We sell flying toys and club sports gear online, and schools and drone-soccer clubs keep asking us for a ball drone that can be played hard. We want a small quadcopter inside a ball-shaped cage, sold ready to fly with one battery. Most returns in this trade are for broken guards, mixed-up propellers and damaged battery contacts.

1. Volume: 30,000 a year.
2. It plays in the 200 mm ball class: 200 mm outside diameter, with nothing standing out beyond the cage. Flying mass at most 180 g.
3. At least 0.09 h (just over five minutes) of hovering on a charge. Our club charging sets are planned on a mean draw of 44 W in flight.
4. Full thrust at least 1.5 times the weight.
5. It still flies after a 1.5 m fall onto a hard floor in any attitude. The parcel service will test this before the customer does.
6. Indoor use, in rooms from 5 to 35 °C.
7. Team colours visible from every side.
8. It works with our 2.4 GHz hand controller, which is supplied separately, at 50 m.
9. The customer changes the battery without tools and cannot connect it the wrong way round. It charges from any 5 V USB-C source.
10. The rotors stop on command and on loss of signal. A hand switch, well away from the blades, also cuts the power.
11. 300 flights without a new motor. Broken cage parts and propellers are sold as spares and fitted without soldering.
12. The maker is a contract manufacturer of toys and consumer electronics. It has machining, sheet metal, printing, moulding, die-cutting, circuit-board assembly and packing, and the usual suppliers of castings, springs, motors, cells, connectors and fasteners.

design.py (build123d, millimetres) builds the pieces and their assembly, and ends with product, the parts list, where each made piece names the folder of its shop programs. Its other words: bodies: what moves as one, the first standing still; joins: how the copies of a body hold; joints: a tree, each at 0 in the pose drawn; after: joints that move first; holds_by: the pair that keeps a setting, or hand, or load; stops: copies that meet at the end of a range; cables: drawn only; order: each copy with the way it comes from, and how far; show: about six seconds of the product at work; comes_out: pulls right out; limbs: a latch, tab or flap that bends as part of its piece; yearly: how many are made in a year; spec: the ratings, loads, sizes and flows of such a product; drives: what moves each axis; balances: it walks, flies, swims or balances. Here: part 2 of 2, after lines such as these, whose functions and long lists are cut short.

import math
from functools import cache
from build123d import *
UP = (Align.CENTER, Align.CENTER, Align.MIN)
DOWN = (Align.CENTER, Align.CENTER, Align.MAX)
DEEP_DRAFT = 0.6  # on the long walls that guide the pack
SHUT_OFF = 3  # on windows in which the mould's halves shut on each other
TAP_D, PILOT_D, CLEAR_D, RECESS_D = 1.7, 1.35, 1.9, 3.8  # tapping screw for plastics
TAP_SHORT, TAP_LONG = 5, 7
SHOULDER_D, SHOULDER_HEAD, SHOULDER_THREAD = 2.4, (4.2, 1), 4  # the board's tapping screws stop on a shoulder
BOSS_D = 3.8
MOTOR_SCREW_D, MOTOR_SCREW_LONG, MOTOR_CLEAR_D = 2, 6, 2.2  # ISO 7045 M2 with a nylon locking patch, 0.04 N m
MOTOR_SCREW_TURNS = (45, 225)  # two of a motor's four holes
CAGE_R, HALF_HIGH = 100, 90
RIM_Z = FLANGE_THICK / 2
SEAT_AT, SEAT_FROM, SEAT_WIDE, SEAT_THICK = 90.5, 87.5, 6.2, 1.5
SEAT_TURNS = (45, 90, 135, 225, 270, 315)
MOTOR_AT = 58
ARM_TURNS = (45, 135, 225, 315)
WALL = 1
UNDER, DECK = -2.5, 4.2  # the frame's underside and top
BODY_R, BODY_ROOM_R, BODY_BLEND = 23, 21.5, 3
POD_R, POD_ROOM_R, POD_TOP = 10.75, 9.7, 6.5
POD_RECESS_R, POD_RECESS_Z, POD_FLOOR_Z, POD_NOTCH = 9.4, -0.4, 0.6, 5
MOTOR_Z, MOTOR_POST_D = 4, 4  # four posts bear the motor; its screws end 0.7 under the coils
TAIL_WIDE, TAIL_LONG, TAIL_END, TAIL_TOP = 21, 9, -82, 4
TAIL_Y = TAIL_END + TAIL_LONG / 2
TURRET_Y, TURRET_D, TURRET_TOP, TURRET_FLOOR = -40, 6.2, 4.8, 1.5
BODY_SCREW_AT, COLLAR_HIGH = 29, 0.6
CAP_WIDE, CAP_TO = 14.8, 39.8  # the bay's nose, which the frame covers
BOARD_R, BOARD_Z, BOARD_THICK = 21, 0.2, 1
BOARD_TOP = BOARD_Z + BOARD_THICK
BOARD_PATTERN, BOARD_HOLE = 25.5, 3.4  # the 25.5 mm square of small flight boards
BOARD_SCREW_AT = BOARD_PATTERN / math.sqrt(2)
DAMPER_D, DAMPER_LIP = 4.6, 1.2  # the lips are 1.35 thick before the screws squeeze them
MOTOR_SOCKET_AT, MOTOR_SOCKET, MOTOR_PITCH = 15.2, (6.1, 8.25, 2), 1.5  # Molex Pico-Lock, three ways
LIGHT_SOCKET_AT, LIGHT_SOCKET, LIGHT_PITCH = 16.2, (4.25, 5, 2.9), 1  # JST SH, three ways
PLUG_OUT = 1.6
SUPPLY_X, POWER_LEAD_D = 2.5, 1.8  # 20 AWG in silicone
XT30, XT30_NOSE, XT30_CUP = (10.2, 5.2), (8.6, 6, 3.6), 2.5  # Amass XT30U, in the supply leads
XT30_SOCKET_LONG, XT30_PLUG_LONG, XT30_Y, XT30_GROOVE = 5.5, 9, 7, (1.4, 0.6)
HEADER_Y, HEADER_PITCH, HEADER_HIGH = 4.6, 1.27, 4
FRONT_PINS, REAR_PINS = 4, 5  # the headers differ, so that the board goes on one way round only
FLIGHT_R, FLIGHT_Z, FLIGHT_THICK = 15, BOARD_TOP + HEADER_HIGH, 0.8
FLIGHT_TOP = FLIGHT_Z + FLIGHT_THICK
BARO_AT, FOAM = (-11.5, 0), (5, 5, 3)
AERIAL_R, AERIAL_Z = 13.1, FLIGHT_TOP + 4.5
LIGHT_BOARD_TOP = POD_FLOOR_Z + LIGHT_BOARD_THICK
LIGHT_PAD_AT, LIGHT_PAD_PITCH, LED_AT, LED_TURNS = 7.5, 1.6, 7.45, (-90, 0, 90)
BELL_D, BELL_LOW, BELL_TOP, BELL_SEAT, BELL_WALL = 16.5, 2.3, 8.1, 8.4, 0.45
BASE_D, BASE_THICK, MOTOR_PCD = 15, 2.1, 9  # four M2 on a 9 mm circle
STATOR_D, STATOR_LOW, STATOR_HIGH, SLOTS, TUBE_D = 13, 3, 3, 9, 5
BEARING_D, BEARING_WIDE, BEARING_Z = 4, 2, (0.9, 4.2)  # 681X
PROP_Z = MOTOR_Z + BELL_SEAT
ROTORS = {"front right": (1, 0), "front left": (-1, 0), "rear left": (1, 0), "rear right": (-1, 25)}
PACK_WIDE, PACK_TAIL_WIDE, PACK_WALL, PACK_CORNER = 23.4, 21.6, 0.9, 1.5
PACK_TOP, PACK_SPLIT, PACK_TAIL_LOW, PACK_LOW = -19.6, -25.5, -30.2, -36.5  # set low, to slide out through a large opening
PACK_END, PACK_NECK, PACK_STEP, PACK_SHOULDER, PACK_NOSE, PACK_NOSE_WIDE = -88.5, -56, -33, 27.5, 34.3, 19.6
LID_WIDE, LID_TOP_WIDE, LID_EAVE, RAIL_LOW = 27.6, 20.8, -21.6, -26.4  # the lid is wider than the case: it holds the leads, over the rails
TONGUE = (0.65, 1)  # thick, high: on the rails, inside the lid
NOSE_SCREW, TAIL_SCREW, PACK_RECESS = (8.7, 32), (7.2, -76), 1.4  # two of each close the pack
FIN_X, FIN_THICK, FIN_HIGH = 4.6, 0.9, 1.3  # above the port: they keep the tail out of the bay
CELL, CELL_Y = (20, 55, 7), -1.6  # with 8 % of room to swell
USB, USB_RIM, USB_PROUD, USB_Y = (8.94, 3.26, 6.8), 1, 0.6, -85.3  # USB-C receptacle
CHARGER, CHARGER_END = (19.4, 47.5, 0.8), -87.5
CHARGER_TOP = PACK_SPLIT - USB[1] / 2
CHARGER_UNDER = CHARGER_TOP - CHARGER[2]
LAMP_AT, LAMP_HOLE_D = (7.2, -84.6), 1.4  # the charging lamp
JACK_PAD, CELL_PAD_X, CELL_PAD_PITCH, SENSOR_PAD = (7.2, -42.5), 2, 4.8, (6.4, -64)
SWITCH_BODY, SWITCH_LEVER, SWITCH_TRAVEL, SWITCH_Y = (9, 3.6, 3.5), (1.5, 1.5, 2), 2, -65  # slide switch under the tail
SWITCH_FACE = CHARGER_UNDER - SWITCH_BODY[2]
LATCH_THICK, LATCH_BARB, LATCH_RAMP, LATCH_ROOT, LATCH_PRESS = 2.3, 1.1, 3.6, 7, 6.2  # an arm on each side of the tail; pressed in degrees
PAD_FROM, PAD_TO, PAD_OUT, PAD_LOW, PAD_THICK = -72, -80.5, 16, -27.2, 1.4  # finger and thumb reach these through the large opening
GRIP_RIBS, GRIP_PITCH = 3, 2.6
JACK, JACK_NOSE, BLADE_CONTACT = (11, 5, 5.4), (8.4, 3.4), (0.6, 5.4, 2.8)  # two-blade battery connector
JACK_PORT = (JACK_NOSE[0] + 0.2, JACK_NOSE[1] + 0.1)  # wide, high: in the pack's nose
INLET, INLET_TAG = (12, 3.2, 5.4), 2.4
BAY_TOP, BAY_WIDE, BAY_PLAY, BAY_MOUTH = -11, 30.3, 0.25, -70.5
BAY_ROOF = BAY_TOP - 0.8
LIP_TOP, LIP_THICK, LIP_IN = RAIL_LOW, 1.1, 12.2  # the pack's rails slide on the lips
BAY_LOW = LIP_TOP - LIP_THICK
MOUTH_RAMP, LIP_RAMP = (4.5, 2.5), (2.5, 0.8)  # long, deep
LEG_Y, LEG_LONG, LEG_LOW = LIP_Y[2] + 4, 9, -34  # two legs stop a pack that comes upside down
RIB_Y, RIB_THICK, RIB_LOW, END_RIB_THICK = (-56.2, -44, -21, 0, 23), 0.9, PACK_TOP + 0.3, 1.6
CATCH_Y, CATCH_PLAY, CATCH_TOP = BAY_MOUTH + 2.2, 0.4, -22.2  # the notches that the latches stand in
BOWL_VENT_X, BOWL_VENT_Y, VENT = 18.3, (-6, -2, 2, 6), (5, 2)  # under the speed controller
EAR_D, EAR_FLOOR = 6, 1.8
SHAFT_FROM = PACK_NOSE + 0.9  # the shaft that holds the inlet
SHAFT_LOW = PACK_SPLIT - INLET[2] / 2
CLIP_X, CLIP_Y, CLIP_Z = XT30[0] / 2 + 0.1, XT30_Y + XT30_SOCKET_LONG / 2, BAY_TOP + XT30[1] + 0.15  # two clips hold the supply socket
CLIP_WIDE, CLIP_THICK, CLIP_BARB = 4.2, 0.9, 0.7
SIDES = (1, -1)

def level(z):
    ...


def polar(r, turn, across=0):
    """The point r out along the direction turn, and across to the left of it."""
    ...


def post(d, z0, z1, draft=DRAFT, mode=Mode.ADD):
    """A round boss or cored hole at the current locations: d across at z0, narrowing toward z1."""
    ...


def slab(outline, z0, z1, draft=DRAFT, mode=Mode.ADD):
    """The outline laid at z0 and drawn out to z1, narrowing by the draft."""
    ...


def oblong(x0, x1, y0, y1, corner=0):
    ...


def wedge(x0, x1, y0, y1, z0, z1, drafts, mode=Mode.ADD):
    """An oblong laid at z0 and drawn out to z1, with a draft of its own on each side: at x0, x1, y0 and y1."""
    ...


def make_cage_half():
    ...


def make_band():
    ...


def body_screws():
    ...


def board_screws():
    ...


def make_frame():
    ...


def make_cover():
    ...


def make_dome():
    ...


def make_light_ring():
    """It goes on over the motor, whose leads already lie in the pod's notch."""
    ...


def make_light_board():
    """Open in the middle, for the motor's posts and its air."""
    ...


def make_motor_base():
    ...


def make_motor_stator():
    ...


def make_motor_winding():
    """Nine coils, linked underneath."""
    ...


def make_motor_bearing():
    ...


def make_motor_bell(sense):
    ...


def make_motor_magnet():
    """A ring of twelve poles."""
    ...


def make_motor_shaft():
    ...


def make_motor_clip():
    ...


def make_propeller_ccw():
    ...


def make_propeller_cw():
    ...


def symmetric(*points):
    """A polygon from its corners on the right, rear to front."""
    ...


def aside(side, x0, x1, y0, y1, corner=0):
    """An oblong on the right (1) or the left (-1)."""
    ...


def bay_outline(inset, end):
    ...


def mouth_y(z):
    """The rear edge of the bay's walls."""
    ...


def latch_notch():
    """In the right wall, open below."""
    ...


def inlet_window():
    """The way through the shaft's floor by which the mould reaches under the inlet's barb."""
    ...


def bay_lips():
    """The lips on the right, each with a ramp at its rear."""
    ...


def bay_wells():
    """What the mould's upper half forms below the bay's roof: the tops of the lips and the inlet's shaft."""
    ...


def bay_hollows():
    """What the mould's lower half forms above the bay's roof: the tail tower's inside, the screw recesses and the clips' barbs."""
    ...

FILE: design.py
@cache
def make_bay():
    inside = (BAY_WIDE - LID_WIDE) / 2 - BAY_PLAY + 0.15
    with BuildPart() as tunnel:
        slab(bay_outline(inside, TAIL_END - 1), BAY_ROOF, LEG_LOW - 1, -DEEP_DRAFT)
        for y in RIB_Y:
            slab(oblong(-BAY_WIDE / 2, BAY_WIDE / 2, y, y + RIB_THICK), BAY_ROOF, RIB_LOW, DEEP_DRAFT, Mode.SUBTRACT)
    with BuildPart() as bay:
        # the tunnel for the pack: side walls with a notch for each latch, a leg, and lips from the mouth to the nose
        slab(bay_outline(0, BAY_MOUTH - 1), BAY_ROOF, LEG_LOW, DEEP_DRAFT)
        with BuildSketch(Plane.YZ):
            under = LEG_LOW - 1
            Polygon((TAIL_END, BAY_LOW - MOUTH_RAMP[1]), (TAIL_END, under), (LEG_Y - 0.3, under), (LEG_Y - 0.5, BAY_LOW), (BAY_MOUTH + MOUTH_RAMP[0], BAY_LOW), (BAY_MOUTH, BAY_LOW - MOUTH_RAMP[1]), align=None)
            Polygon((LEG_Y + 2, under), (CAP_TO, under), (CAP_TO, BAY_LOW), (LEG_Y + LEG_LONG, BAY_LOW), align=None)
        extrude(amount=BAY_WIDE, both=True, mode=Mode.SUBTRACT)
        slab(oblong(-CAP_WIDE / 2, CAP_WIDE / 2, PACK_NOSE - 1, CAP_TO, 1), BAY_ROOF, SHAFT_LOW - WALL, DEEP_DRAFT)
        add(tunnel.part, mode=Mode.SUBTRACT)
        add([bay_lips(), bay_lips().mirror(Plane.YZ)])
        add([latch_notch(), latch_notch().mirror(Plane.YZ)], mode=Mode.SUBTRACT)
        with BuildSketch(Plane.YZ):
            Polygon((TAIL_END, BAY_TOP), (TAIL_END, LEG_LOW), (mouth_y(LEG_LOW), LEG_LOW), (mouth_y(BAY_TOP), BAY_TOP), align=None)
        extrude(amount=BAY_WIDE, both=True, mode=Mode.SUBTRACT)
        for side in SIDES:
            slab(aside(side, LIP_IN, BAY_WIDE / 2 - 0.4, LEG_Y, LEG_Y + 1.2), BAY_LOW, LEG_LOW, DEEP_DRAFT)
        slab(oblong(-TAIL_WIDE / 2, TAIL_WIDE / 2, TAIL_END, TAIL_END + END_RIB_THICK), BAY_ROOF, RIB_LOW, DEEP_DRAFT)
        # roof, bowl and screw ears
        with BuildSketch(mode=Mode.PRIVATE) as bowl:
            Circle(BODY_R + 0.15)
            add(oblong(-CAP_WIDE / 2, CAP_WIDE / 2, 0, CAP_TO, 1))
        slab(bay_outline(0, BAY_MOUTH - 3), BAY_ROOF, BAY_TOP, 0)  # it ties the walls together behind the first slots
        slab(oblong(-TAIL_WIDE / 2, TAIL_WIDE / 2, TAIL_END, BAY_MOUTH), BAY_ROOF, BAY_TOP, 0)
        slab(bowl.sketch, BAY_ROOF, UNDER, DEEP_DRAFT)
        for turn in ARM_TURNS:
            slab(Rot(0, 0, turn) * oblong(BODY_R - 0.5, BODY_SCREW_AT, -0.5, 0.5), BAY_ROOF, UNDER, DEEP_DRAFT)
        with body_screws():
            post(EAR_D, BAY_ROOF, UNDER)
            post(BOSS_D + 0.15, UNDER, UNDER - COLLAR_HIGH, 10, Mode.SUBTRACT)
            post(CLEAR_D, UNDER, BAY_ROOF, 0, Mode.SUBTRACT)
        with BuildSketch(mode=Mode.PRIVATE) as room:
            Circle(BODY_R - 0.85)
            add(oblong(0.95 - CAP_WIDE / 2, CAP_WIDE / 2 - 0.95, 0, CAP_TO - 0.95, 0.3))
        slab(room.sketch, UNDER, BAY_TOP, DEEP_DRAFT, Mode.SUBTRACT)
        # the supply socket's clips, and a rib in its groove
        clip = wedge(CLIP_X - CLIP_BARB - 0.1, CLIP_X + CLIP_THICK, CLIP_Y - CLIP_WIDE / 2, CLIP_Y + CLIP_WIDE / 2, BAY_ROOF, CLIP_Z + 1.4, (DEEP_DRAFT, DEEP_DRAFT, SHUT_OFF, SHUT_OFF))
        mirror(clip, about=Plane.YZ)
        with BuildSketch(Plane.XZ.offset(-CLIP_Y)):
            symmetric((CLIP_X - CLIP_BARB - 0.2, CLIP_Z + 0.2), (CLIP_X + 0.3, CLIP_Z + 1.5))
        extrude(amount=CLIP_WIDE, both=True, mode=Mode.SUBTRACT)
        slab(oblong(-SUPPLY_X, SUPPLY_X, CLIP_Y - XT30_GROOVE[0] / 2 + 0.1, CLIP_Y + XT30_GROOVE[0] / 2 - 0.1), BAY_TOP, BAY_TOP + XT30_GROOVE[1] - 0.1, 3)
        # tail tower and pillar, under the frame's tail strut
        slab(oblong(-TAIL_WIDE / 2, TAIL_WIDE / 2, TAIL_END, TAIL_END + TAIL_LONG, 1), BAY_TOP, UNDER)
        with Locations((0, TURRET_Y)):
            post(BOSS_D + 0.5, BAY_TOP, UNDER)
        with Locations((0, TURRET_Y), (0, TAIL_Y)):
            post(PILOT_D, UNDER, UNDER - TAP_SHORT + 0.8, 0.5, Mode.SUBTRACT)
        with BuildSketch(level(BAY_TOP)):
            with Locations(*[(side * BOWL_VENT_X, y) for side in SIDES for y in BOWL_VENT_Y]):
                SlotOverall(*VENT)
        extrude(amount=-WALL, mode=Mode.SUBTRACT)
        add(bay_hollows(), mode=Mode.SUBTRACT)
        add(bay_wells(), mode=Mode.SUBTRACT)
        add(inlet_window(), mode=Mode.SUBTRACT)
    return bay.part


JACK_FRONT = PACK_NOSE - PACK_WALL - 0.1
JACK_BACK = JACK_FRONT - JACK[1]
JACK_LOW, JACK_TOP = PACK_SPLIT - JACK[2] / 2, PACK_SPLIT + JACK[2] / 2


def deck_outline(inset=0):
    """The wide part of the pack, at its seam."""
    with BuildSketch() as outline:
        symmetric((LID_WIDE / 2, PACK_NECK), (LID_WIDE / 2, PACK_SHOULDER), (PACK_NOSE_WIDE / 2, PACK_NOSE))
        if inset:
            offset(amount=-inset, kind=Kind.INTERSECTION)
    return outline.sketch


def pack_lower(inset):
    """The lower shell as a solid: deep under the cells, shallow at the tail and round the jack."""
    tail, half, nose = PACK_TAIL_WIDE / 2, PACK_WIDE / 2, JACK[0] / 2 + 0.15 + PACK_WALL - inset
    with BuildSketch() as outline:
        symmetric((tail, PACK_END), (tail, PACK_NECK + 3), (half, PACK_STEP - 10), (half, PACK_SHOULDER))
        fillet(outline.vertices(), 2)
        if inset:
            offset(amount=-inset)
    with BuildPart() as solid:
        slab(outline.sketch, PACK_SPLIT, PACK_LOW + inset)
        with BuildSketch(Plane.YZ):
            Polygon((PACK_END - 1, PACK_TAIL_LOW + inset), (PACK_END - 1, PACK_LOW - 1), (PACK_STEP + 1 + inset * 0.4, PACK_LOW - 1 + inset),
                    (PACK_STEP + PACK_LOW - PACK_TAIL_LOW + inset * 0.4, PACK_TAIL_LOW + inset), align=None)
        extrude(amount=PACK_WIDE, both=True, mode=Mode.SUBTRACT)
        fillet([e for e in solid.edges() if e.bounding_box().max.Z < PACK_TAIL_LOW + 1], PACK_CORNER - inset)
        slab(oblong(-nose, nose, PACK_SHOULDER - 3, PACK_NOSE - inset), PACK_SPLIT, JACK_LOW - PACK_WALL + inset)
    return solid.part


def pack_upper(inset):
    """The lid as a solid: its edges are bevelled, to pass the cage's opening and to find the bay's ribs."""
    tail, top, eave = PACK_TAIL_WIDE / 2 - inset, PACK_TOP - inset, LID_EAVE - inset * 0.6
    with BuildPart() as rear:
        slab(oblong(-tail, tail, PACK_END + inset, PACK_NECK + 4, 2 - inset), PACK_SPLIT, top)
        fillet(rear.edges().group_by(Axis.Z)[-1], PACK_CORNER - inset)
    with BuildPart() as solid:
        slab(deck_outline(inset), PACK_SPLIT, top)
        with BuildSketch(Plane.XZ):
            symmetric((LID_WIDE / 2 - inset, PACK_SPLIT), (LID_WIDE / 2 - inset, eave), (LID_TOP_WIDE / 2 - inset * 0.3, top))
        extrude(amount=CAGE_R, both=True, mode=Mode.INTERSECT)
        with BuildSketch(Plane.YZ):
            Polygon((PACK_NOSE - inset * 0.3 - 2, top), (PACK_NOSE, top - 1.2 + inset * 0.1), (PACK_NOSE, top), align=None)
        extrude(amount=LID_WIDE, both=True, mode=Mode.SUBTRACT)
        add(rear.part)
    return solid.part


def pack_ports(side):
    """The charging port's rim and both ports, for the shell above (1) or below (-1) the seam."""
    with BuildPart() as rim:
        with BuildSketch(Plane.XZ.offset(-PACK_END - 0.4)):
            with Locations((0, PACK_SPLIT)):
                SlotOverall(USB[0] + 0.2 + 2 * USB_RIM, USB[1] + 0.2 + 2 * USB_RIM)
        extrude(amount=USB_PROUD + 0.4)
        split(bisect_by=level(PACK_SPLIT), keep=Keep.TOP if side > 0 else Keep.BOTTOM)
    with BuildPart() as ports:
        with BuildSketch(Plane.XZ.offset(-PACK_END - PACK_WALL - 0.3)):
            with Locations((0, PACK_SPLIT)):
                SlotOverall(USB[0] + 0.2, USB[1] + 0.2)
        extrude(amount=3)
        with Locations((0, PACK_NOSE, PACK_SPLIT)):
            Box(JACK_PORT[0], 2 * PACK_WALL + 0.6, JACK_PORT[1])
    return rim.part, ports.part


def pair(x, y):
    return Locations(*[(side * x, y) for side in SIDES])


def switch_outline(margin):
    return oblong(-SWITCH_BODY[0] / 2 - margin, SWITCH_BODY[0] / 2 + margin, SWITCH_Y - SWITCH_BODY[1] / 2 - margin, SWITCH_Y + SWITCH_BODY[1] / 2 + margin, margin)


@cache
def switch_window():
    with BuildPart() as window:
        slab(switch_outline(0.3), PACK_TAIL_LOW + PACK_WALL + 0.1, SWITCH_FACE)
    return window.part


@cache
def case_recesses():
    """Room for the heads of the tail's screws."""
    with BuildPart() as recesses:
        with pair(*TAIL_SCREW):
            post(RECESS_D - 0.2, PACK_TAIL_LOW - 0.5, PACK_TAIL_LOW + PACK_RECESS)
    return recesses.part


@cache
def make_pack_case():
    rim, ports = pack_ports(-1)
    tail_floor, tongue = PACK_TAIL_LOW + PACK_WALL - 0.1, LID_WIDE / 2 - PACK_WALL - 0.08
    with BuildPart() as case:
        add(pack_lower(0))
        add(rim)
        slab(deck_outline(), PACK_SPLIT, RAIL_LOW)
        slab(switch_outline(0.3 + PACK_WALL), tail_floor, SWITCH_FACE, 3)  # a collar takes the push on the switch
        add(pack_lower(PACK_WALL), mode=Mode.SUBTRACT)
        add(ports, mode=Mode.SUBTRACT)
        add(switch_window(), mode=Mode.SUBTRACT)
        for side in SIDES:
            slab(aside(side, tongue - TONGUE[0], tongue, PACK_NECK + LATCH_ROOT + 0.3, PACK_SHOULDER - 0.5), PACK_SPLIT, PACK_SPLIT + TONGUE[1], 5)
        # seats for the board and the jack, and the screws' holes
        with pair(*TAIL_SCREW):
            post(RECESS_D - 0.2 + 2 * PACK_WALL, tail_floor, CHARGER_UNDER)
        for side in SIDES:
            slab(aside(side, TAIL_SCREW[0], PACK_TAIL_WIDE / 2 - 0.5, TAIL_SCREW[1] - 2, TAIL_SCREW[1] + 2), tail_floor, CHARGER_UNDER)
        rest = CHARGER_END + CHARGER[1] - 12
        slab(oblong(-CHARGER[0] / 3, CHARGER[0] / 3, rest, rest + PACK_WALL), tail_floor, CHARGER_UNDER)
        slab(oblong(-JACK[0] / 3, JACK[0] / 3, JACK_BACK - 1, JACK_BACK), JACK_LOW, PACK_SPLIT - 1)
        add(case_recesses(), mode=Mode.SUBTRACT)
        for screws in (TAIL_SCREW, NOSE_SCREW):
            with pair(*screws):
                post(CLEAR_D, PACK_SPLIT, PACK_TAIL_LOW, 0, Mode.SUBTRACT)
    return case.part


@cache
def latch_arm():
    """The right latch: a springy arm with a barb, and a ribbed pad behind the bay's mouth."""
    out, barb = LID_WIDE / 2, CATCH_Y + CATCH_PLAY
    inner, pad = out - LATCH_THICK, PAD_OUT - PAD_THICK
    with BuildSketch() as plan:
        Polygon((out, PACK_NECK + 1.5), (inner, PACK_NECK + 1.5), (inner, PACK_NECK), (inner + 0.95, BAY_MOUTH), (pad, PAD_FROM - 3), (pad, PAD_TO),
                (PAD_OUT, PAD_TO), (PAD_OUT, PAD_FROM), (out, BAY_MOUTH - 0.3), align=None)
    with BuildSketch() as catch:
        Polygon((out - 0.3, barb), (out + LATCH_BARB, barb), (out + LATCH_BARB, barb + 0.5), (out - 0.3, barb + LATCH_RAMP + 0.8), align=None)
    with BuildPart() as arm:
        slab(plan.sketch, PACK_SPLIT, PACK_TOP)
        with BuildSketch(Plane.XZ):
            Polygon((LID_TOP_WIDE / 2, PACK_TOP), (out, LID_EAVE), (PAD_OUT + 1, LID_EAVE - 2.4), (PAD_OUT + 1, PACK_TOP), align=None)
        extrude(amount=CAGE_R, mode=Mode.SUBTRACT)
        slab(catch.sketch, PACK_SPLIT, CATCH_TOP - 0.5)
        slab(oblong(pad, PAD_OUT, PAD_TO, PAD_FROM), PACK_SPLIT, PAD_LOW)
        with Locations((PAD_OUT - 0.2, (PAD_FROM + PAD_TO) / 2)), GridLocations(0, GRIP_PITCH, 1, GRIP_RIBS):
            post(1, PACK_SPLIT, CATCH_TOP - 1.4)
            post(1, PACK_SPLIT, PAD_LOW)
    return arm.part


@cache
def lid_pilots():
    with BuildPart() as pilots:
        for screws, foot in ((TAIL_SCREW, CHARGER_TOP), (NOSE_SCREW, PACK_SPLIT)):
            with pair(*screws):
                post(PILOT_D, foot, PACK_TOP - PACK_WALL - 0.4, 0.5)
    return pilots.part


@cache
def make_pack_lid():
    rim, ports = pack_ports(1)
    ceiling = PACK_TOP - PACK_WALL + 0.1
    with BuildPart() as bosses:  # for the screws; two ribs hold the jack
        for screws, foot in ((TAIL_SCREW, CHARGER_TOP), (NOSE_SCREW, PACK_SPLIT)):
            with pair(*screws):
                post(BOSS_D - 0.2, ceiling, foot, DEEP_DRAFT)
        slab(oblong(-JACK[0] / 3, JACK[0] / 3, JACK_BACK + 1.5, JACK_BACK + 2.3), ceiling, JACK_TOP)
        slab(oblong(-JACK[0] / 3, JACK[0] / 3, JACK_BACK - 0.9, JACK_BACK), ceiling, PACK_SPLIT + 1)
        with BuildSketch(Plane.YZ):
            Polygon((PACK_NOSE - 2.4, PACK_TOP - 0.1), (PACK_NOSE, PACK_TOP - 1.6), (PACK_NOSE, PACK_TOP - 0.1), align=None)
        extrude(amount=LID_WIDE, both=True, mode=Mode.SUBTRACT)
    with BuildPart() as roots:  # ribs close a stiff cell ahead of each latch
        inner, front = PACK_TAIL_WIDE / 2 - PACK_WALL - 0.1, PACK_NECK + LATCH_ROOT
        for side in SIDES:
            slab(aside(side, inner, inner + 1, PACK_NECK - 1, front), ceiling, PACK_SPLIT, DEEP_DRAFT)
            slab(aside(side, inner + 0.5, LID_WIDE / 2 - 0.3, front - 1, front), ceiling, PACK_SPLIT, DEEP_DRAFT)
        add(pack_upper(0.1), mode=Mode.INTERSECT)
    with BuildPart() as lid:
        add(pack_upper(0))
        add(rim)
        for side in SIDES:
            slab(aside(side, FIN_X - FIN_THICK / 2, FIN_X + FIN_THICK / 2, PACK_END - USB_PROUD + 0.1, PACK_END + 2.5), PACK_SPLIT, PACK_TOP + FIN_HIGH, DEEP_DRAFT)
        add(pack_upper(PACK_WALL), mode=Mode.SUBTRACT)
        add(ports, mode=Mode.SUBTRACT)
        add([latch_arm(), latch_arm().mirror(Plane.YZ), bosses.part, roots.part])
        add(lid_pilots(), mode=Mode.SUBTRACT)
        with Locations(LAMP_AT):
            post(LAMP_HOLE_D, PACK_TOP, PACK_TOP - PACK_WALL, 0, Mode.SUBTRACT)
    return lid.part


@cache
def make_charger_board():
    with BuildPart() as board:
        with BuildSketch():
            add(oblong(-CHARGER[0] / 2, CHARGER[0] / 2, CHARGER_END, CHARGER_END + CHARGER[1], 1))
            with pair(*TAIL_SCREW):
                Circle(CLEAR_D / 2, mode=Mode.SUBTRACT)
        extrude(amount=CHARGER[2])
    return board.part


@cache
def make_speed_controller():
    with BuildPart() as board:
        with BuildSketch():
            Circle(BOARD_R)
            with board_screws():
                Circle(BOARD_HOLE / 2, mode=Mode.SUBTRACT)
        extrude(amount=BOARD_THICK)
    return board.part


@cache
def make_flight_board():
    with BuildPart() as board:
        Cylinder(FLIGHT_R, FLIGHT_THICK, align=UP)
    return board.part


@cache
def make_barometer_foam():
    with BuildPart() as foam:
        slab(oblong(-FOAM[0] / 2, FOAM[0] / 2, -FOAM[1] / 2, FOAM[1] / 2, 1), 0, FOAM[2], 0)
    return foam.part


# ---------------------------------------------------------------- bought parts

@cache
def make_screw(d, long, head_d, head_high, point, shoulder=0):
    """A cross-recessed pan head screw: its head bears on z = 0."""
    with BuildPart() as screw:
        Cylinder(head_d / 2, head_high, align=UP)
        fillet(screw.edges().sort_by(Axis.Z)[-1], head_high / 2)
        post(d, 0, point - long, 0)
        post(d, point - long, -long, 27)
        if shoulder:
            post(SHOULDER_D, 0, -shoulder, 0)
        for turn in (0, 90):
            slab(Rot(0, 0, turn) * oblong(-d / 2, d / 2, -0.22, 0.22), head_high, head_high * 0.4, 10, Mode.SUBTRACT)
    return screw.part


@cache
def make_damper():
    with BuildPart() as damper:
        post(DAMPER_D, -DAMPER_LIP, 0, 0)
        post(DAMPER_D, BOARD_THICK, BOARD_THICK + DAMPER_LIP, 0)
        post(BOARD_HOLE, 0, BOARD_THICK, 0)
        post(SHOULDER_D, -DAMPER_LIP, BOARD_THICK + DAMPER_LIP, 0, Mode.SUBTRACT)
    return damper.part


def plug_shape(size, play):
    """A keyed plug in its socket, which stands on z = 0 with its mouth toward +x."""
    long, wide, high = size
    with BuildPart() as plug:
        with Locations((1.2 - long / 2, 0, 0.35 + play)):
            Box(long - 1.2 + PLUG_OUT, wide - 1.4 - 2 * play, high - 0.7 - 2 * play, align=(Align.MIN, Align.CENTER, Align.MIN))
            Box(long - 1.2 + PLUG_OUT, wide - 0.7 - 2 * play, 0.5 - 2 * play, align=(Align.MIN, Align.CENTER, Align.MIN))
    return plug.part


@cache
def make_plug(size):
    return plug_shape(size, -0.01)


@cache
def make_socket(size):
    with BuildPart() as socket:
        Box(*size, align=UP)
        add(plug_shape(size, 0), mode=Mode.SUBTRACT)
    return socket.part


@cache
def make_header(pins):
    """The part of a stacking pin header that stands between the two boards."""
    with BuildPart() as header:
        for z in (0, HEADER_HIGH - 1):
            with Locations((0, 0, z)):
                Box(pins * HEADER_PITCH, 2.1, 1, align=UP)
        with GridLocations(HEADER_PITCH, 0, pins, 1):
            Box(0.4, 0.4, HEADER_HIGH, align=UP)
    return header.part


@cache
def make_switch_body():
    with BuildPart() as body:
        Box(*SWITCH_BODY, align=UP)
        with Locations((0, 0, SWITCH_BODY[2])):
            Box(SWITCH_LEVER[0] + SWITCH_TRAVEL, SWITCH_LEVER[1] + 0.1, 1, align=DOWN, mode=Mode.SUBTRACT)
    return body.part


@cache
def make_switch_button():
    with BuildPart() as button:
        with Locations((-SWITCH_TRAVEL / 2, 0, SWITCH_BODY[2] - 1)):
            Box(*SWITCH_LEVER[:2], SWITCH_LEVER[2] + 1, align=UP)
        chamfer(button.edges().group_by(Axis.Z)[-1], 0.15)
    return button.part


@cache
def make_block(size):
    with BuildPart() as block:
        Box(*size, align=UP)
    return block.part


@cache
def make_cell():
    with BuildPart() as cell:
        Box(*CELL, align=UP)
        fillet(cell.edges().filter_by(Axis.Y), 1.5)
    return cell.part


@cache
def make_usb_socket():
    with BuildPart() as socket:
        with BuildSketch(Plane.XZ):
            SlotOverall(*USB[:2])
        extrude(amount=USB[2] / 2, both=True)
        with BuildSketch(Plane.XZ.offset(USB[2] / 2)):
            SlotOverall(8.34, 2.56)
            Rectangle(6.7, 0.7, mode=Mode.SUBTRACT)
        extrude(amount=-6.2, mode=Mode.SUBTRACT)
    return socket.part


@cache
def make_pack_jack():
    """Its mouth lies on y = 0."""
    with BuildPart() as jack:
        with Locations((0, JACK_FRONT - PACK_NOSE, 0)):
            Box(*JACK, align=(Align.CENTER, Align.MAX, Align.CENTER))
        Box(JACK_NOSE[0], 2, JACK_NOSE[1], align=(Align.CENTER, Align.MAX, Align.CENTER))
        with pair(SUPPLY_X, 0):
            Box(BLADE_CONTACT[0], BLADE_CONTACT[1], BLADE_CONTACT[2] + 0.1, align=(Align.CENTER, Align.MAX, Align.CENTER), mode=Mode.SUBTRACT)
    return jack.part


@cache
def make_bay_inlet():
    """The face that carries its blades lies on y = 0."""
    with BuildPart() as inlet:
        Box(*INLET, align=(Align.CENTER, Align.MIN, Align.CENTER))
        with pair(SUPPLY_X, 0):
            Box(*BLADE_CONTACT, align=(Align.CENTER, Align.MAX, Align.CENTER))
            with Locations((0, INLET[1] / 2, INLET[2] / 2)):
                Box(BLADE_CONTACT[0], 2, INLET_TAG, align=UP)
    return inlet.part


def xt30_bar(wide, high, y0, y1, mode=Mode.ADD):
    """A length of the connector's section: two corners are cut off, so that it mates one way round only."""
    with BuildSketch(Plane.XZ.offset(-y0), mode=Mode.PRIVATE) as section:
        Rectangle(wide, high)
        chamfer(section.vertices().group_by(Axis.X)[0], high / 5)
    return extrude(Plane.XZ.offset(-y0) * section.sketch_local, amount=y1 - y0, dir=(0, 1, 0), mode=mode)


@cache
def make_supply_socket():
    """Its shoulder lies on y = 0, and its nose points to -y."""
    with BuildPart() as socket:
        xt30_bar(*XT30, 0, XT30_SOCKET_LONG)
        xt30_bar(XT30_NOSE[0], XT30_NOSE[2], -XT30_NOSE[1], 0)
        with Locations(*[(0, XT30_SOCKET_LONG / 2, side * XT30[1] / 2) for side in SIDES]):
            Box(2 * SUPPLY_X + 0.4, XT30_GROOVE[0], 2 * XT30_GROOVE[1], mode=Mode.SUBTRACT)
        with Locations(Location((0, XT30_SOCKET_LONG + XT30_CUP / 2, 0), (90, 0, 0))), pair(SUPPLY_X, 0):
            Cylinder(POWER_LEAD_D / 2 + 0.3, XT30_CUP)
    return socket.part


@cache
def make_supply_plug():
    """Its mouth lies on y = 0; its pins are left out."""
    with BuildPart() as plug:
        xt30_bar(*XT30, -XT30_PLUG_LONG, 0)
        xt30_bar(XT30_NOSE[0] - 0.02, XT30_NOSE[2] - 0.02, -XT30_NOSE[1] - 0.2, 0, Mode.SUBTRACT)
        with Locations(Location((0, -XT30_PLUG_LONG - XT30_CUP / 2, 0), (90, 0, 0))), pair(SUPPLY_X, 0):
            Cylinder(POWER_LEAD_D / 2 + 0.3, XT30_CUP)
    return plug.part


# ---------------------------------------------------------------- the whole

EQUATOR = Pos(0, 0, HALF_HIGH)
FLIP = Rot(180, 0, 0)
ARMS = [EQUATOR * Rot(0, 0, turn) for turn in ARM_TURNS]
PODS = [arm * Pos(MOTOR_AT, 0, 0) for arm in ARMS]
STATORS = [pod * Pos(0, 0, MOTOR_Z) for pod in PODS]
BELLS = [EQUATOR * Pos(*polar(MOTOR_AT, turn), MOTOR_Z) * Rot(0, 0, angle) for turn, (_, angle) in zip(ARM_TURNS, ROTORS.values())]
BOARD_HOLES = [polar(BOARD_SCREW_AT, turn) for turn in range(0, 360, 90)]
CELL_Z = [PACK_LOW + PACK_WALL + k * CELL[2] for k in range(2)]
CELL_END = CELL_Y - CELL[1] / 2
SENSOR = (2, 1.6, 2)
SENSOR_Z = CELL_Z[1] + CELL[2] / 2 - 2
XT30_Z = BAY_TOP + XT30[1] / 2
SHOULDER_LONG = BOARD_THICK + 2 * DAMPER_LIP

if __name__ == "__main__":
    motor_screw = make_screw(MOTOR_SCREW_D, MOTOR_SCREW_LONG, 4, 1.6, 0.2)
    short_screw, long_screw = (make_screw(TAP_D, long, 3.2, 1.4, 1.3) for long in (TAP_SHORT, TAP_LONG))
    shoulder_screw = make_screw(TAP_D, SHOULDER_LONG + SHOULDER_THREAD, *SHOULDER_HEAD, 1.3, SHOULDER_LONG)
    seat, switch = Pos(0, 0, BELL_SEAT), Pos(0, SWITCH_Y, CHARGER_UNDER) * FLIP
    motor_socket, light_socket = Pos(MOTOR_SOCKET_AT, 0, BOARD_Z) * FLIP, Pos(LIGHT_SOCKET_AT, 0, BOARD_TOP)
    assembly = Compound(children=[
        EQUATOR * make_frame(),  # Frame-1
        EQUATOR * make_band(),  # Band-1
        EQUATOR * make_cage_half(),  # Cage half-1
        EQUATOR * FLIP * make_cage_half(),  # Cage half-2
        EQUATOR * make_cover(),  # Cover-1
        EQUATOR * make_dome(),  # Dome-1
        EQUATOR * make_bay(),  # Battery bay-1
        *[pod * Pos(0, 0, POD_FLOOR_Z) * make_light_board() for pod in PODS],  # Light board
        *[pod * make_light_ring() for pod in PODS],  # Light ring
        *[place * make_motor_base() for place in STATORS],  # Motor base
        *[place * make_motor_stator() for place in STATORS],  # Motor stator
        *[place * make_motor_winding() for place in STATORS],  # Motor winding
        *[place * Pos(0, 0, z) * make_motor_bearing() for place in STATORS for z in BEARING_Z],  # Motor bearing
        *[place * make_motor_bell(1) for place in BELLS[0::2]],  # Motor bell CCW
        *[place * make_motor_bell(-1) for place in BELLS[1::2]],  # Motor bell CW
        *[place * make_motor_magnet() for place in BELLS],  # Motor magnet
        *[place * make_motor_shaft() for place in BELLS],  # Motor shaft
        *[place * make_motor_clip() for place in BELLS],  # Motor clip
        *[place * seat * make_propeller_ccw() for place in BELLS[0::2]],  # Propeller CCW
        *[place * seat * make_propeller_cw() for place in BELLS[1::2]],  # Propeller CW
        *[pod * Pos(*polar(MOTOR_PCD / 2, turn), POD_RECESS_Z) * FLIP * motor_screw for pod in PODS for turn in MOTOR_SCREW_TURNS],  # Motor screw
        EQUATOR * Pos(0, 0, BOARD_Z) * make_speed_controller(),  # Speed controller-1
        EQUATOR * Pos(0, -HEADER_Y, BOARD_TOP) * make_header(REAR_PINS),  # Board header-1
        EQUATOR * Pos(0, HEADER_Y, BOARD_TOP) * make_header(FRONT_PINS),  # Front header-1
        EQUATOR * Pos(0, 0, FLIGHT_Z) * make_flight_board(),  # Flight board-1
        *[EQUATOR * Pos(x, y, BOARD_Z) * make_damper() for x, y in BOARD_HOLES],  # Damper
        *[EQUATOR * Pos(x, y, BOARD_TOP + DAMPER_LIP) * shoulder_screw for x, y in BOARD_HOLES],  # Board screw
        *[arm * motor_socket * make_socket(MOTOR_SOCKET) for arm in ARMS],  # Motor socket
        *[arm * motor_socket * make_plug(MOTOR_SOCKET) for arm in ARMS],  # Motor plug
        *[arm * light_socket * make_socket(LIGHT_SOCKET) for arm in ARMS],  # Light socket
        *[arm * light_socket * make_plug(LIGHT_SOCKET) for arm in ARMS],  # Light plug
        EQUATOR * Pos(0, XT30_Y, XT30_Z) * make_supply_socket(),  # Supply socket-1
        EQUATOR * Pos(0, XT30_Y, XT30_Z) * make_supply_plug(),  # Supply plug-1
        EQUATOR * Pos(*BARO_AT, FLIGHT_TOP) * make_barometer_foam(),  # Barometer foam-1
        EQUATOR * Pos(0, SHAFT_FROM, PACK_SPLIT) * make_bay_inlet(),  # Battery inlet-1
        *[arm * Pos(BODY_SCREW_AT, 0, UNDER - EAR_FLOOR) * FLIP * long_screw for arm in ARMS],  # Body screw
        *[EQUATOR * Pos(0, y, UNDER + TURRET_FLOOR) * short_screw for y in (TURRET_Y, TAIL_Y)],  # Tail screw
        *[EQUATOR * Pos(*polar(SEAT_AT, turn), RIM_Z - SEAT_THICK) * FLIP * short_screw for turn in SEAT_TURNS],  # Band screw
        EQUATOR * make_pack_case(),  # Pack case-1
        EQUATOR * make_pack_lid(),  # Pack lid-1
        *[EQUATOR * Pos(0, CELL_Y, z) * make_cell() for z in CELL_Z],  # Cell
        EQUATOR * Pos(0, CELL_END - SENSOR[1] / 2, SENSOR_Z) * make_block(SENSOR),  # Thermistor-1
        EQUATOR * Pos(0, 0, CHARGER_UNDER) * make_charger_board(),  # Charger board-1
        EQUATOR * switch * make_switch_body(),  # Power switch-1
        EQUATOR * switch * make_switch_button(),  # Power button-1
        EQUATOR * Pos(0, USB_Y, PACK_SPLIT) * make_usb_socket(),  # USB socket-1
        EQUATOR * Pos(0, PACK_NOSE, PACK_SPLIT) * make_pack_jack(),  # Pack jack-1
        *[EQUATOR * Pos(side * NOSE_SCREW[0], NOSE_SCREW[1], RAIL_LOW) * FLIP * short_screw for side in SIDES],  # Pack nose screw
        *[EQUATOR * Pos(side * TAIL_SCREW[0], TAIL_SCREW[1], PACK_TAIL_LOW + PACK_RECESS) * FLIP * long_screw for side in SIDES],  # Pack tail screw
    ])


def at(x, y, z):
    return [x, y, HALF_HIGH + z]


def on_arm(turn, r, across, z, way=None):
    """A point of a lead in an arm; way: its direction (outward, up)."""
    point = ["frame", at(*polar(r, turn, across), z)]
    return point + [[*polar(way[0], turn), way[1]]] if way else point


def lead(d, colour, through):
    return {"d": d, "finish": f"{colour} plastic", "through": through}


INWARD = (-1, 0)
MOTOR_LEADS = [lead(0.8, "black", [
    on_arm(turn, MOTOR_AT - 5.2, k * 1.0, MOTOR_Z + STATOR_LOW - 0.6, (0, -1)),
    on_arm(turn, MOTOR_AT - 8.4, k * 1.0, MOTOR_Z - 0.9, INWARD),
    on_arm(turn, MOTOR_AT - POD_R - 1, k * 1.0, MOTOR_Z - 1, INWARD),
    on_arm(turn, BODY_SCREW_AT + 5, 3.3 + k * 0.85, BOARD_Z - 1, INWARD),
    on_arm(turn, BODY_SCREW_AT - 1.5, 3.4 + k * 0.85, BOARD_Z - 1, INWARD),
    on_arm(turn, MOTOR_SOCKET_AT + MOTOR_SOCKET[0] / 2 + PLUG_OUT, k * MOTOR_PITCH, BOARD_Z - MOTOR_SOCKET[2] / 2, INWARD)])
    for turn in ARM_TURNS for k in (-1, 0, 1)]

LIGHT_LEADS = [lead(0.6, colour, [
    on_arm(turn, MOTOR_AT - LIGHT_PAD_AT, k * LIGHT_PAD_PITCH, LIGHT_BOARD_TOP + 0.3, INWARD),
    on_arm(turn, MOTOR_AT - POD_R - 1, k * LIGHT_PAD_PITCH, LIGHT_BOARD_TOP + 0.3, INWARD),
    on_arm(turn, BODY_SCREW_AT + 5, k * 0.7 - 3.2, BOARD_TOP + 1.3, INWARD),
    on_arm(turn, BODY_SCREW_AT - 1.5, k * 0.7 - 3.2, BOARD_TOP + 1.4, INWARD),
    on_arm(turn, LIGHT_SOCKET_AT + LIGHT_SOCKET[0] / 2 + PLUG_OUT, k * LIGHT_PITCH, BOARD_TOP + LIGHT_SOCKET[2] / 2, INWARD)])
    for turn in ARM_TURNS for k, colour in ((-1, "black"), (0, "white"), (1, "red"))]
POLES = ((1, "red"), (-1, "black"))
INLET_LEADS = [lead(POWER_LEAD_D, colour, [
    ["frame", at(side * SUPPLY_X, SHAFT_FROM + INLET[1] / 2, PACK_SPLIT + INLET[2] / 2 + INLET_TAG), [0, 0, 1]],
    ["frame", at(side * SUPPLY_X, SHAFT_FROM + INLET[1] / 2, XT30_Z - 5.5), [0, 0, 1]],
    ["frame", at(side * SUPPLY_X, SHAFT_FROM - 4, XT30_Z), [0, -1, 0]],
    ["frame", at(side * SUPPLY_X, XT30_Y + XT30_SOCKET_LONG + XT30_CUP, XT30_Z), [0, -1, 0]]]) for side, colour in POLES]
LOOP_R, LOOP_Y = 6, -9  # the board's leads lie in a loop, which lets the bay stand 25 mm under the frame while they are plugged in
SUPPLY_LEADS = [lead(POWER_LEAD_D, colour, [
    ["frame", at(side * SUPPLY_X, XT30_Y - XT30_PLUG_LONG - XT30_CUP, XT30_Z), [0, -1, 0]],
    ["frame", at(side * SUPPLY_X, LOOP_Y, XT30_Z), [0, -1, 0]],
    ["frame", at(side * (SUPPLY_X + LOOP_R), LOOP_Y - LOOP_R, XT30_Z), [side, 0, 0]],
    ["frame", at(side * (SUPPLY_X + 2 * LOOP_R), LOOP_Y + 1, XT30_Z + 1), [0, 1, 0.2]],
    ["frame", at(side * (SUPPLY_X + LOOP_R), 0, BOARD_Z - 5.4), [-side, 0, 0]],
    ["frame", at(side * SUPPLY_X, 0, BOARD_Z), [0, 0, 1]]]) for side, colour in POLES]
BESIDE_CELLS, OVER_RAILS, OVER_CHARGER = CELL[0] / 2 + 1.5, PACK_SPLIT + 2.1, PACK_TOP - PACK_WALL - 1.3  # the pack leads lie in the lid, 0.6 clear of the cells
PACK_LEADS = [lead(POWER_LEAD_D, colour, [
    ["pack", at(side * JACK_PAD[0], JACK_PAD[1], CHARGER_TOP), [0, 0, 1]],
    ["pack", at(side * (JACK_PAD[0] + 1), JACK_PAD[1] + 5.4, OVER_CHARGER - 0.3), [side * 0.5, 1, 0]],
    ["pack", at(side * BESIDE_CELLS, CELL_END - 1, OVER_RAILS), [0, 1, 0]],
    ["pack", at(side * BESIDE_CELLS, CELL_END + CELL[1] - 1, OVER_RAILS), [0, 1, 0]],
    ["pack", at(side * (JACK[0] / 2 + 2.5), JACK_BACK + 0.3, OVER_RAILS - 0.6), [-side, 0.2, -0.2]],
    ["pack", at(side * JACK[0] / 2, JACK_BACK + 1, PACK_SPLIT + 1), [-side, 0.3, -0.2]]]) for side, colour in POLES]
CELL_LEADS = [lead(POWER_LEAD_D, colour, [  # the two leads that join the cells end in the front row
    ["pack", at(cell * CELL_PAD_X, JACK_PAD[1] - (pole == cell) * CELL_PAD_PITCH, CHARGER_TOP), [0, 0, 1]],
    ["pack", at(cell * 3.5 + pole * 1.1, JACK_PAD[1] - (pole == cell) * CELL_PAD_PITCH + 5.4, OVER_CHARGER), [0, 1, 0]],
    ["pack", at(cell * 3.5 + pole * 1.1, CELL_END, z), [0, 1, -0.5]]])
    for cell, z in ((-1, CELL_Z[1] - 1.2), (1, CELL_Z[1] + CELL[2] / 2)) for pole, colour in POLES]
SENSOR_LEADS = [lead(0.4, "yellow", [
    ["pack", at(SENSOR_PAD[0] + side, SENSOR_PAD[1], CHARGER_TOP), [0, 0, 1]],
    ["pack", at(side * 0.4, JACK_PAD[1] - 8, OVER_CHARGER), [0, 1, 0]],
    ["pack", at(side * 0.4, CELL_END - SENSOR[1], SENSOR_Z + SENSOR[2] / 2), [0, 1, 0]]]) for side in SIDES]
AERIAL = [lead(0.6, "grey", [  # a quarter wave at 2.4 GHz, 31 mm, under the dome
    ["frame", at(0, -AERIAL_R, FLIGHT_TOP), [0, 0, 1]],
    *[["frame", at(*polar(AERIAL_R, turn), AERIAL_Z), [*polar(1, turn - 90), 0]] for turn in (-112, -160, -208)]])]


def copies(name, count, first=1):
    return [f"{name}-{k}" for k in range(first, first + count)]


def tapping(long):
    return {"bought": f"TAPPING {TAP_D}x{long}", "finish": "blackened steel"}


def stacking_header(pins, grams):
    return {"bought": f"stacking pin header, {HEADER_PITCH} pitch, {pins} pins, {HEADER_HIGH} high, 1 A", "material": "brass and nylon", "finish": "black plastic", "grams": grams}


def motor_part(material, finish, grams):
    return {"bought": "brushless outrunner motor 1303, 4500 KV, knurled shaft 1.5, 7.4 V 4 A, bell with a ring for the propeller's hand", "material": material, "finish": finish, "grams": grams}


def motor_fixed(k):
    return [f"Motor {part}-{k}" for part in ("base", "stator", "winding")] + copies("Motor bearing", 2, 2 * k - 1)


def motor_turning(k):
    return [MOTOR_BELLS[k]] + [f"Motor {part}-{k}" for part in ("magnet", "shaft", "clip")]


FOUR = range(1, 5)
PROPELLERS = dict(zip(FOUR, ("Propeller CCW-1", "Propeller CW-1", "Propeller CCW-2", "Propeller CW-2")))
MOTOR_BELLS = dict(zip(FOUR, ("Motor bell CCW-1", "Motor bell CW-1", "Motor bell CCW-2", "Motor bell CW-2")))
ABOVE, BELOW = [0, 0, 1], [0, 0, -1]
PACK_TRAVEL = PACK_NOSE + CAGE_R
SWITCH = {"bought": "slide switch C&K JS202011JCQN, 9 x 3.6, 2 mm travel, surface mount, 0.3 A"}
HEADERS = ["Board header-1", "Front header-1"]
LATCHES = dict(zip(("right latch", "left latch"), SIDES))


def spin(turns):
    return {name: sense * 360 * turns for name, (sense, _) in ROTORS.items()}


product = {
    "name": "Ball-cage quadcopter",
    "yearly": 30000,
    "pieces": {
        "Cage half": {"folder": "cage_half", "material": "PP", "finish": "#eef1f3 plastic"},
        "Band": {"folder": "band", "material": "PP", "finish": "#eef1f3 plastic"},
        "Frame": {"folder": "frame", "material": "PA6", "finish": "black plastic"},
        "Cover": {"folder": "cover", "material": "ABS", "finish": "black plastic"},
        "Battery bay": {"folder": "bay", "material": "PA6", "finish": "black plastic"},
        "Dome": {"folder": "dome", "material": "PC", "finish": "#1496e6 clear plastic"},
        "Light ring": {"folder": "light_ring", "material": "PC", "finish": "#9ff0f0 plastic"},
        "Propeller CCW": {"folder": "propeller_ccw", "material": "PA6", "finish": "black plastic"},
        "Propeller CW": {"folder": "propeller_cw", "material": "PA6", "finish": "black plastic"},
        "Pack case": {"folder": "pack_case", "material": "PA6 V0", "finish": "black plastic"},
        "Pack lid": {"folder": "pack_lid", "material": "PA6 V0", "finish": "black plastic"},
        "Speed controller": {"folder": "speed_controller", "material": "FR4", "finish": "blue plastic"},
        "Flight board": {"folder": "flight_board", "material": "FR4", "finish": "blue plastic"},
        "Light board": {"folder": "light_board", "material": "FR4", "finish": "white plastic"},
        "Charger board": {"folder": "charger_board", "material": "FR4", "finish": "green plastic"},
        "Barometer foam": {"folder": "barometer_foam", "material": "foam", "finish": "dark grey foam"},
        "Motor base": motor_part("aluminium", "black anodised", 0.55) | {"threads": [
            {"male": False, "d": MOTOR_SCREW_D, "pitch": 0.4, "from": [*polar(MOTOR_PCD / 2, turn), 0], "to": [*polar(MOTOR_PCD / 2, turn), BASE_THICK]} for turn in ARM_TURNS]},
        "Motor stator": motor_part("electrical steel", "steel", 1.2),
        "Motor winding": motor_part("copper", "copper", 0.9),
        "Motor bearing": motor_part("bearing steel", "steel", 0.11),
        "Motor bell CCW": motor_part("aluminium and steel", "black anodised", 1.36),
        "Motor bell CW": motor_part("aluminium and steel", "black anodised", 1.42),
        "Motor magnet": motor_part("neodymium", "nickel", 1.1),
        "Motor shaft": motor_part("stainless steel", "steel", 0.15),
        "Motor clip": motor_part("spring steel", "blackened steel", 0.01),
        "Motor screw": {"bought": f"ISO7045 M{MOTOR_SCREW_D}x{MOTOR_SCREW_LONG}", "finish": "blackened steel"},
        "Board screw": {"bought": f"shoulder tapping screw {TAP_D} x {SHOULDER_THREAD}, shoulder {SHOULDER_D} x {SHOULDER_LONG:.1f}", "material": "steel", "finish": "blackened steel", "grams": 0.25,
                        "threads": [{"male": True, "d": TAP_D, "pitch": -0.64, "from": [0, 0, -SHOULDER_LONG], "to": [0, 0, -SHOULDER_LONG - SHOULDER_THREAD]}]},
        "Body screw": tapping(TAP_LONG),
        "Tail screw": tapping(TAP_SHORT),
        "Band screw": tapping(TAP_SHORT),
        "Pack nose screw": tapping(TAP_SHORT),
        "Pack tail screw": tapping(TAP_LONG),
        "Damper": {"bought": f"silicone damping grommet for a {BOARD_HOLE} mm hole, 1 mm board", "material": "silicone", "finish": "light blue rubber", "grams": 0.04},
        "Board header": stacking_header(REAR_PINS, 0.08),
        "Front header": stacking_header(FRONT_PINS, 0.06),
        "Motor socket": {"bought": "Molex Pico-Lock 504050-0391 socket, 3 ways, 3.5 A", "material": "PA6", "finish": "black plastic", "grams": 0.12},
        "Motor plug": {"bought": "Molex Pico-Lock 504051-0301 plug, 3 ways, 3.5 A", "material": "PA6", "finish": "black plastic", "grams": 0.08},
        "Light socket": {"bought": "JST SH SM03B-SRSS socket, 3 ways, 1 A", "material": "PA6", "finish": "ivory plastic", "grams": 0.07},
        "Light plug": {"bought": "JST SH SHR-03V plug, 3 ways, 1 A", "material": "PA6", "finish": "white plastic", "grams": 0.04},
        "Power switch": SWITCH | {"material": "steel and nylon", "finish": "steel", "grams": 0.3},
        "Power button": SWITCH | {"material": "acetal (POM)", "finish": "black plastic", "grams": 0.03},
        "Supply socket": {"bought": "Amass XT30U-F socket, keyed, 2 poles, 15 A, 30 A peak", "material": "brass and nylon", "finish": "yellow plastic", "grams": 0.8},
        "Supply plug": {"bought": "Amass XT30U-M plug, keyed, 2 poles, 15 A, 30 A peak", "material": "brass and nylon", "finish": "yellow plastic", "grams": 0.8},
        "Battery inlet": {"bought": "battery blade connector, male, 2 poles, 20 A", "material": "brass and nylon", "finish": "black plastic", "grams": 0.5},
        "Pack jack": {"bought": "battery blade connector, female, 2 poles, 20 A", "material": "brass and nylon", "finish": "black plastic", "grams": 0.6},
        "Cell": {"bought": "lithium polymer pouch cell 702055, 3.7 V, 650 mAh, 30 C, leads", "material": "lithium polymer", "finish": "aluminium", "grams": 14.4},
        "Thermistor": {"bought": "NTC bead thermistor 10 k, leads", "material": "epoxy", "finish": "black plastic", "grams": 0.03},
        "USB socket": {"bought": "USB-C receptacle GCT USB4125, 6 pins, 5 V 3 A", "material": "stainless steel", "finish": "steel", "grams": 0.5},
    },
    "bodies": {
        "frame": ["Frame-1"],
        **{name: motor_turning(k) + [PROPELLERS[k]] for k, name in zip(FOUR, ROTORS)},
        "pack": ["Pack case-1", "Pack lid-1", "Cell-1", "Cell-2", "Thermistor-1", "Charger board-1", "USB socket-1", "Pack jack-1", "Power switch-1",
                 *copies("Pack nose screw", 2), *copies("Pack tail screw", 2)],
        "button": ["Power button-1"],
    },
    "joins": [
        *[[half, "Band-1", "snap"] for half in copies("Cage half", 2)],
        *[[PROPELLERS[k], f"Motor shaft-{k}", "press"] for k in FOUR],
        *[[f"Light ring-{k}", "Frame-1", "glue"] for k in FOUR],  # its sleeve in the pod, its flange on the rim
        *[[f"{kind} socket-{k}", "Speed controller-1", "solder"] for kind in ("Motor", "Light") for k in FOUR],
        # The plugs go in and out by hand: a latch holds each motor plug, the friction of its contacts each of the others
        ["Supply plug-1", "Supply socket-1", "press"],
        *[[f"{kind} plug-{k}", f"{kind} socket-{k}", "press"] for kind in ("Motor", "Light") for k in FOUR],
        *[[header, board, "solder"] for header in HEADERS for board in ("Speed controller-1", "Flight board-1")],
        ["Power switch-1", "Charger board-1", "solder"],
        ["Barometer foam-1", "Flight board-1", "glue"],  # self-adhesive round its edge; it lies over the barometer
        ["Battery inlet-1", "Battery bay-1", "snap"],
        ["Supply socket-1", "Battery bay-1", "snap"],
        # The cells are held by double-sided tape and the thermistor by a dab of silicone
        ["Cell-1", "Pack case-1", "glue"],
        ["Cell-2", "Cell-1", "glue"],
        ["Thermistor-1", "Cell-2", "glue"],
        ["USB socket-1", "Charger board-1", "solder"],
    ],
    "joints": [
        *[{"name": name, "type": "hinge", "on": "frame", "moves": name, "at": at(*polar(MOTOR_AT, turn), PROP_Z), "axis": ABOVE} for name, turn in zip(ROTORS, ARM_TURNS)],
        {"name": "pack", "type": "slide", "on": "frame", "moves": "pack", "at": at(0, 0, PACK_SPLIT), "axis": [0, -1, 0], "range": [0, PACK_TRAVEL],
         "comes_out": True, "after": dict.fromkeys(LATCHES, LATCH_PRESS), "holds_by": ["Pack lid-1", "Battery bay-1"]},
        {"name": "power", "type": "slide", "on": "pack", "moves": "button", "at": at(0, SWITCH_Y, SWITCH_FACE), "axis": [1, 0, 0], "range": [0, SWITCH_TRAVEL],
         "holds_by": ["Power button-1", "Power switch-1"]},
    ],
    "stops": [{"joint": "pack", "at": 0, "between": ["Pack case-1", "Battery bay-1"]}],
    "limbs": [{"name": name, "of": "Pack lid-1", "at": at(side * (LID_WIDE - LATCH_THICK) / 2, PACK_NECK, (PACK_SPLIT + LID_EAVE) / 2), "axis": [0, 0, -side], "range": [0, LATCH_PRESS],
               "box": [[x, y, z] for x, y, z in zip(sorted((side * (PACK_TAIL_WIDE / 2 + 0.5), side * (PAD_OUT + 1))), (PAD_TO - 0.5, PACK_NECK), (PAD_LOW - 0.5, PACK_TOP))]}
              for name, side in LATCHES.items()],
    # Direct drive: 2.1 mN m an ampere. Hover takes 4.2 mN m and 2.2 A at 14,600 rpm.
    # Each bridge is fed through a shunt, and its controller ends the pulse at 3.8 A, which gives 19,600 rpm and a thrust of 1.8 times the weight.
    "drives": [{"joint": name, "by": [f"Motor stator-{k}", MOTOR_BELLS[k]], "rated": 0.005, "peak": 0.0076, "speed": 19600 * 6, "brake": False} for k, name in zip(FOUR, ROTORS)],
    "balances": True,
    # Rails   7.4 V, 15.9 A peak, 6.3 A in hover: two cells (19.5 A), the fuse (20 A), three MOSFETs of 1 milliohm (the protector's two and the main one), pack leads, jack and inlet (20 A),
    #         inlet leads, XT30 (30 A peak), supply leads (all 20 AWG), speed controller
    #         5 V, 0.9 A of 2 A: the AP63205 on the speed controller; 20 LEDs, dimmed to the draw of 16, and the flight board by the headers
    #         3.3 V, 0.1 A of 0.6 A: an AP2112K on each of the two boards; controllers, current amplifiers, inertial sensor, barometer and radio
    #         5 V, 0.5 A: the pack's USB-C port; the BQ25887 charges and balances the cells through the cell leads, with the switch on or off
    # Motors  3.8 A peak each, 3.1 A rms in a phase: a 5 milliohm shunt and an INA185, an EFM8 with six MOSFETs (5 A), a Pico-Lock plug (3.5 A rms) and three motor leads (26 AWG) in the arm.
    #         A blocked rotor is held to the same 3.8 A, and let go after 0.2 s. They have no brake and no encoder: the EFM8 commutates by the voltage of the idle phase
    # Lights  dome: four LEDs on the flight board; pods: four LEDs on each light board, one of them underneath, dimmed to the draw of three; a JST SH plug (1 A) and three light leads in each arm
    # Inputs  inertial sensor and barometer: on the flight board; radio: the aerial; thermistor: the sensor leads to the charger.
    #         The barometer's zero is corrected by the throttles for the pressure of the cooling air
    # Stop    the transmitter's stop command or a lost link opens all four bridges. The power switch, under the pack's tail and 45 mm below the blades,
    #         works the gate of the main MOSFET (0.1 mA) and so cuts the pack off from the whole aircraft, with no program between
    "cables": MOTOR_LEADS + LIGHT_LEADS + INLET_LEADS + SUPPLY_LEADS + PACK_LEADS + CELL_LEADS + SENSOR_LEADS + AERIAL,
    "order": [
        {"put": ["Frame-1"]},
        {"put": copies("Light board", 4), "from": ABOVE, "travel": 10},
        *[{"put": motor_fixed(k) + motor_turning(k), "from": ABOVE, "travel": 10} for k in FOUR],  # leads and plug drop into the open notch and arm
        {"put": copies("Motor screw", 8), "from": BELOW, "travel": 12},
        {"put": copies("Light ring", 4), "from": ABOVE, "travel": 16},
        {"group": "electronics", "steps": [
            {"put": ["Speed controller-1"]},  # with the supply leads soldered in
            {"put": copies("Motor socket", 4), "from": BELOW, "travel": 5},
            {"put": copies("Light socket", 4), "from": ABOVE, "travel": 5},
            {"put": HEADERS, "from": ABOVE, "travel": 5},
            {"put": ["Flight board-1"], "from": ABOVE, "travel": 5},
            {"put": ["Barometer foam-1"], "from": ABOVE, "travel": 5},
            {"put": copies("Damper", 4), "from": ABOVE, "travel": 5}]},
        {"put": ["@electronics"], "from": ABOVE, "travel": 15},
        {"put": copies("Board screw", 4), "from": ABOVE, "travel": 15},
        *[{"put": [f"{kind} plug-{k}"], "path": [[*polar(8.2, turn), 0], [0, 0, 12]]} for kind in ("Motor", "Light") for k, turn in zip(FOUR, ARM_TURNS)],  # along the open arms
        {"put": ["Dome-1"], "from": ABOVE, "travel": 15},
        {"put": ["Cover-1"], "from": ABOVE, "travel": 35},
        {"group": "belly", "steps": [
            {"put": ["Battery bay-1"]},
            {"put": ["Battery inlet-1"], "from": ABOVE, "travel": 30},  # inlet, leads and socket come as one harness
            {"put": ["Supply socket-1"], "from": ABOVE, "travel": 15},
            {"put": ["Supply plug-1"], "path": [[0, -XT30_NOSE[1] - 1, 0], [0, 0, 12]]}]},  # on the board's leads, with the bay held under the frame
        {"put": ["@belly"], "from": BELOW, "travel": 20},
        {"put": copies("Body screw", 4), "from": BELOW, "travel": 40},
        {"put": copies("Tail screw", 2), "from": ABOVE, "travel": 20},
        {"put": list(PROPELLERS.values()), "from": ABOVE, "travel": 15},  # each shaft stands on an anvil pin through the pod's floor, so that the bearings take no force
        {"put": ["Band-1"], "from": BELOW, "travel": 50},
        {"put": copies("Band screw", 6), "from": BELOW, "travel": 15},
        {"put": ["Cage half-2"], "from": BELOW, "travel": 45},
        {"put": ["Cage half-1"], "from": ABOVE, "travel": 35},
        {"group": "charger", "steps": [
            {"put": ["Charger board-1"]},
            {"put": ["USB socket-1"], "from": ABOVE, "travel": 5},
            {"put": ["Power switch-1", "Power button-1"], "from": BELOW, "travel": 5}]},
        {"group": "battery", "steps": [
            {"put": ["Pack case-1"]},
            {"put": ["Cell-1"], "from": ABOVE, "travel": 15},
            {"put": ["Cell-2"], "from": ABOVE, "travel": 15},
            {"put": ["Thermistor-1"], "from": ABOVE, "travel": 10},
            {"put": ["@charger"], "from": ABOVE, "travel": 10},
            {"put": ["Pack jack-1"], "from": ABOVE, "travel": 10},
            {"put": ["Pack lid-1"], "from": ABOVE, "travel": 12},
            {"put": copies("Pack nose screw", 2) + copies("Pack tail screw", 2), "from": BELOW, "travel": 15}]},
        {"put": ["@battery"], "from": [0, -1, 0], "travel": PACK_TRAVEL + 2},
    ],
    "show": [
        {"move": {"power": SWITCH_TRAVEL}, "seconds": 0.4},
        {"light": True, "seconds": 0.4},
        {"move": spin(2), "seconds": 1.7},
        {"move": spin(12), "seconds": 3.5, "steady": True},
    ],
    "spec": {
        "size": [2 * CAGE_R, 2 * CAGE_R, 2 * HALF_HIGH],
        "grams": 150,
        "volts": 7.4,
        "watts": 44,
        "run_hours": 0.09,
    },
}
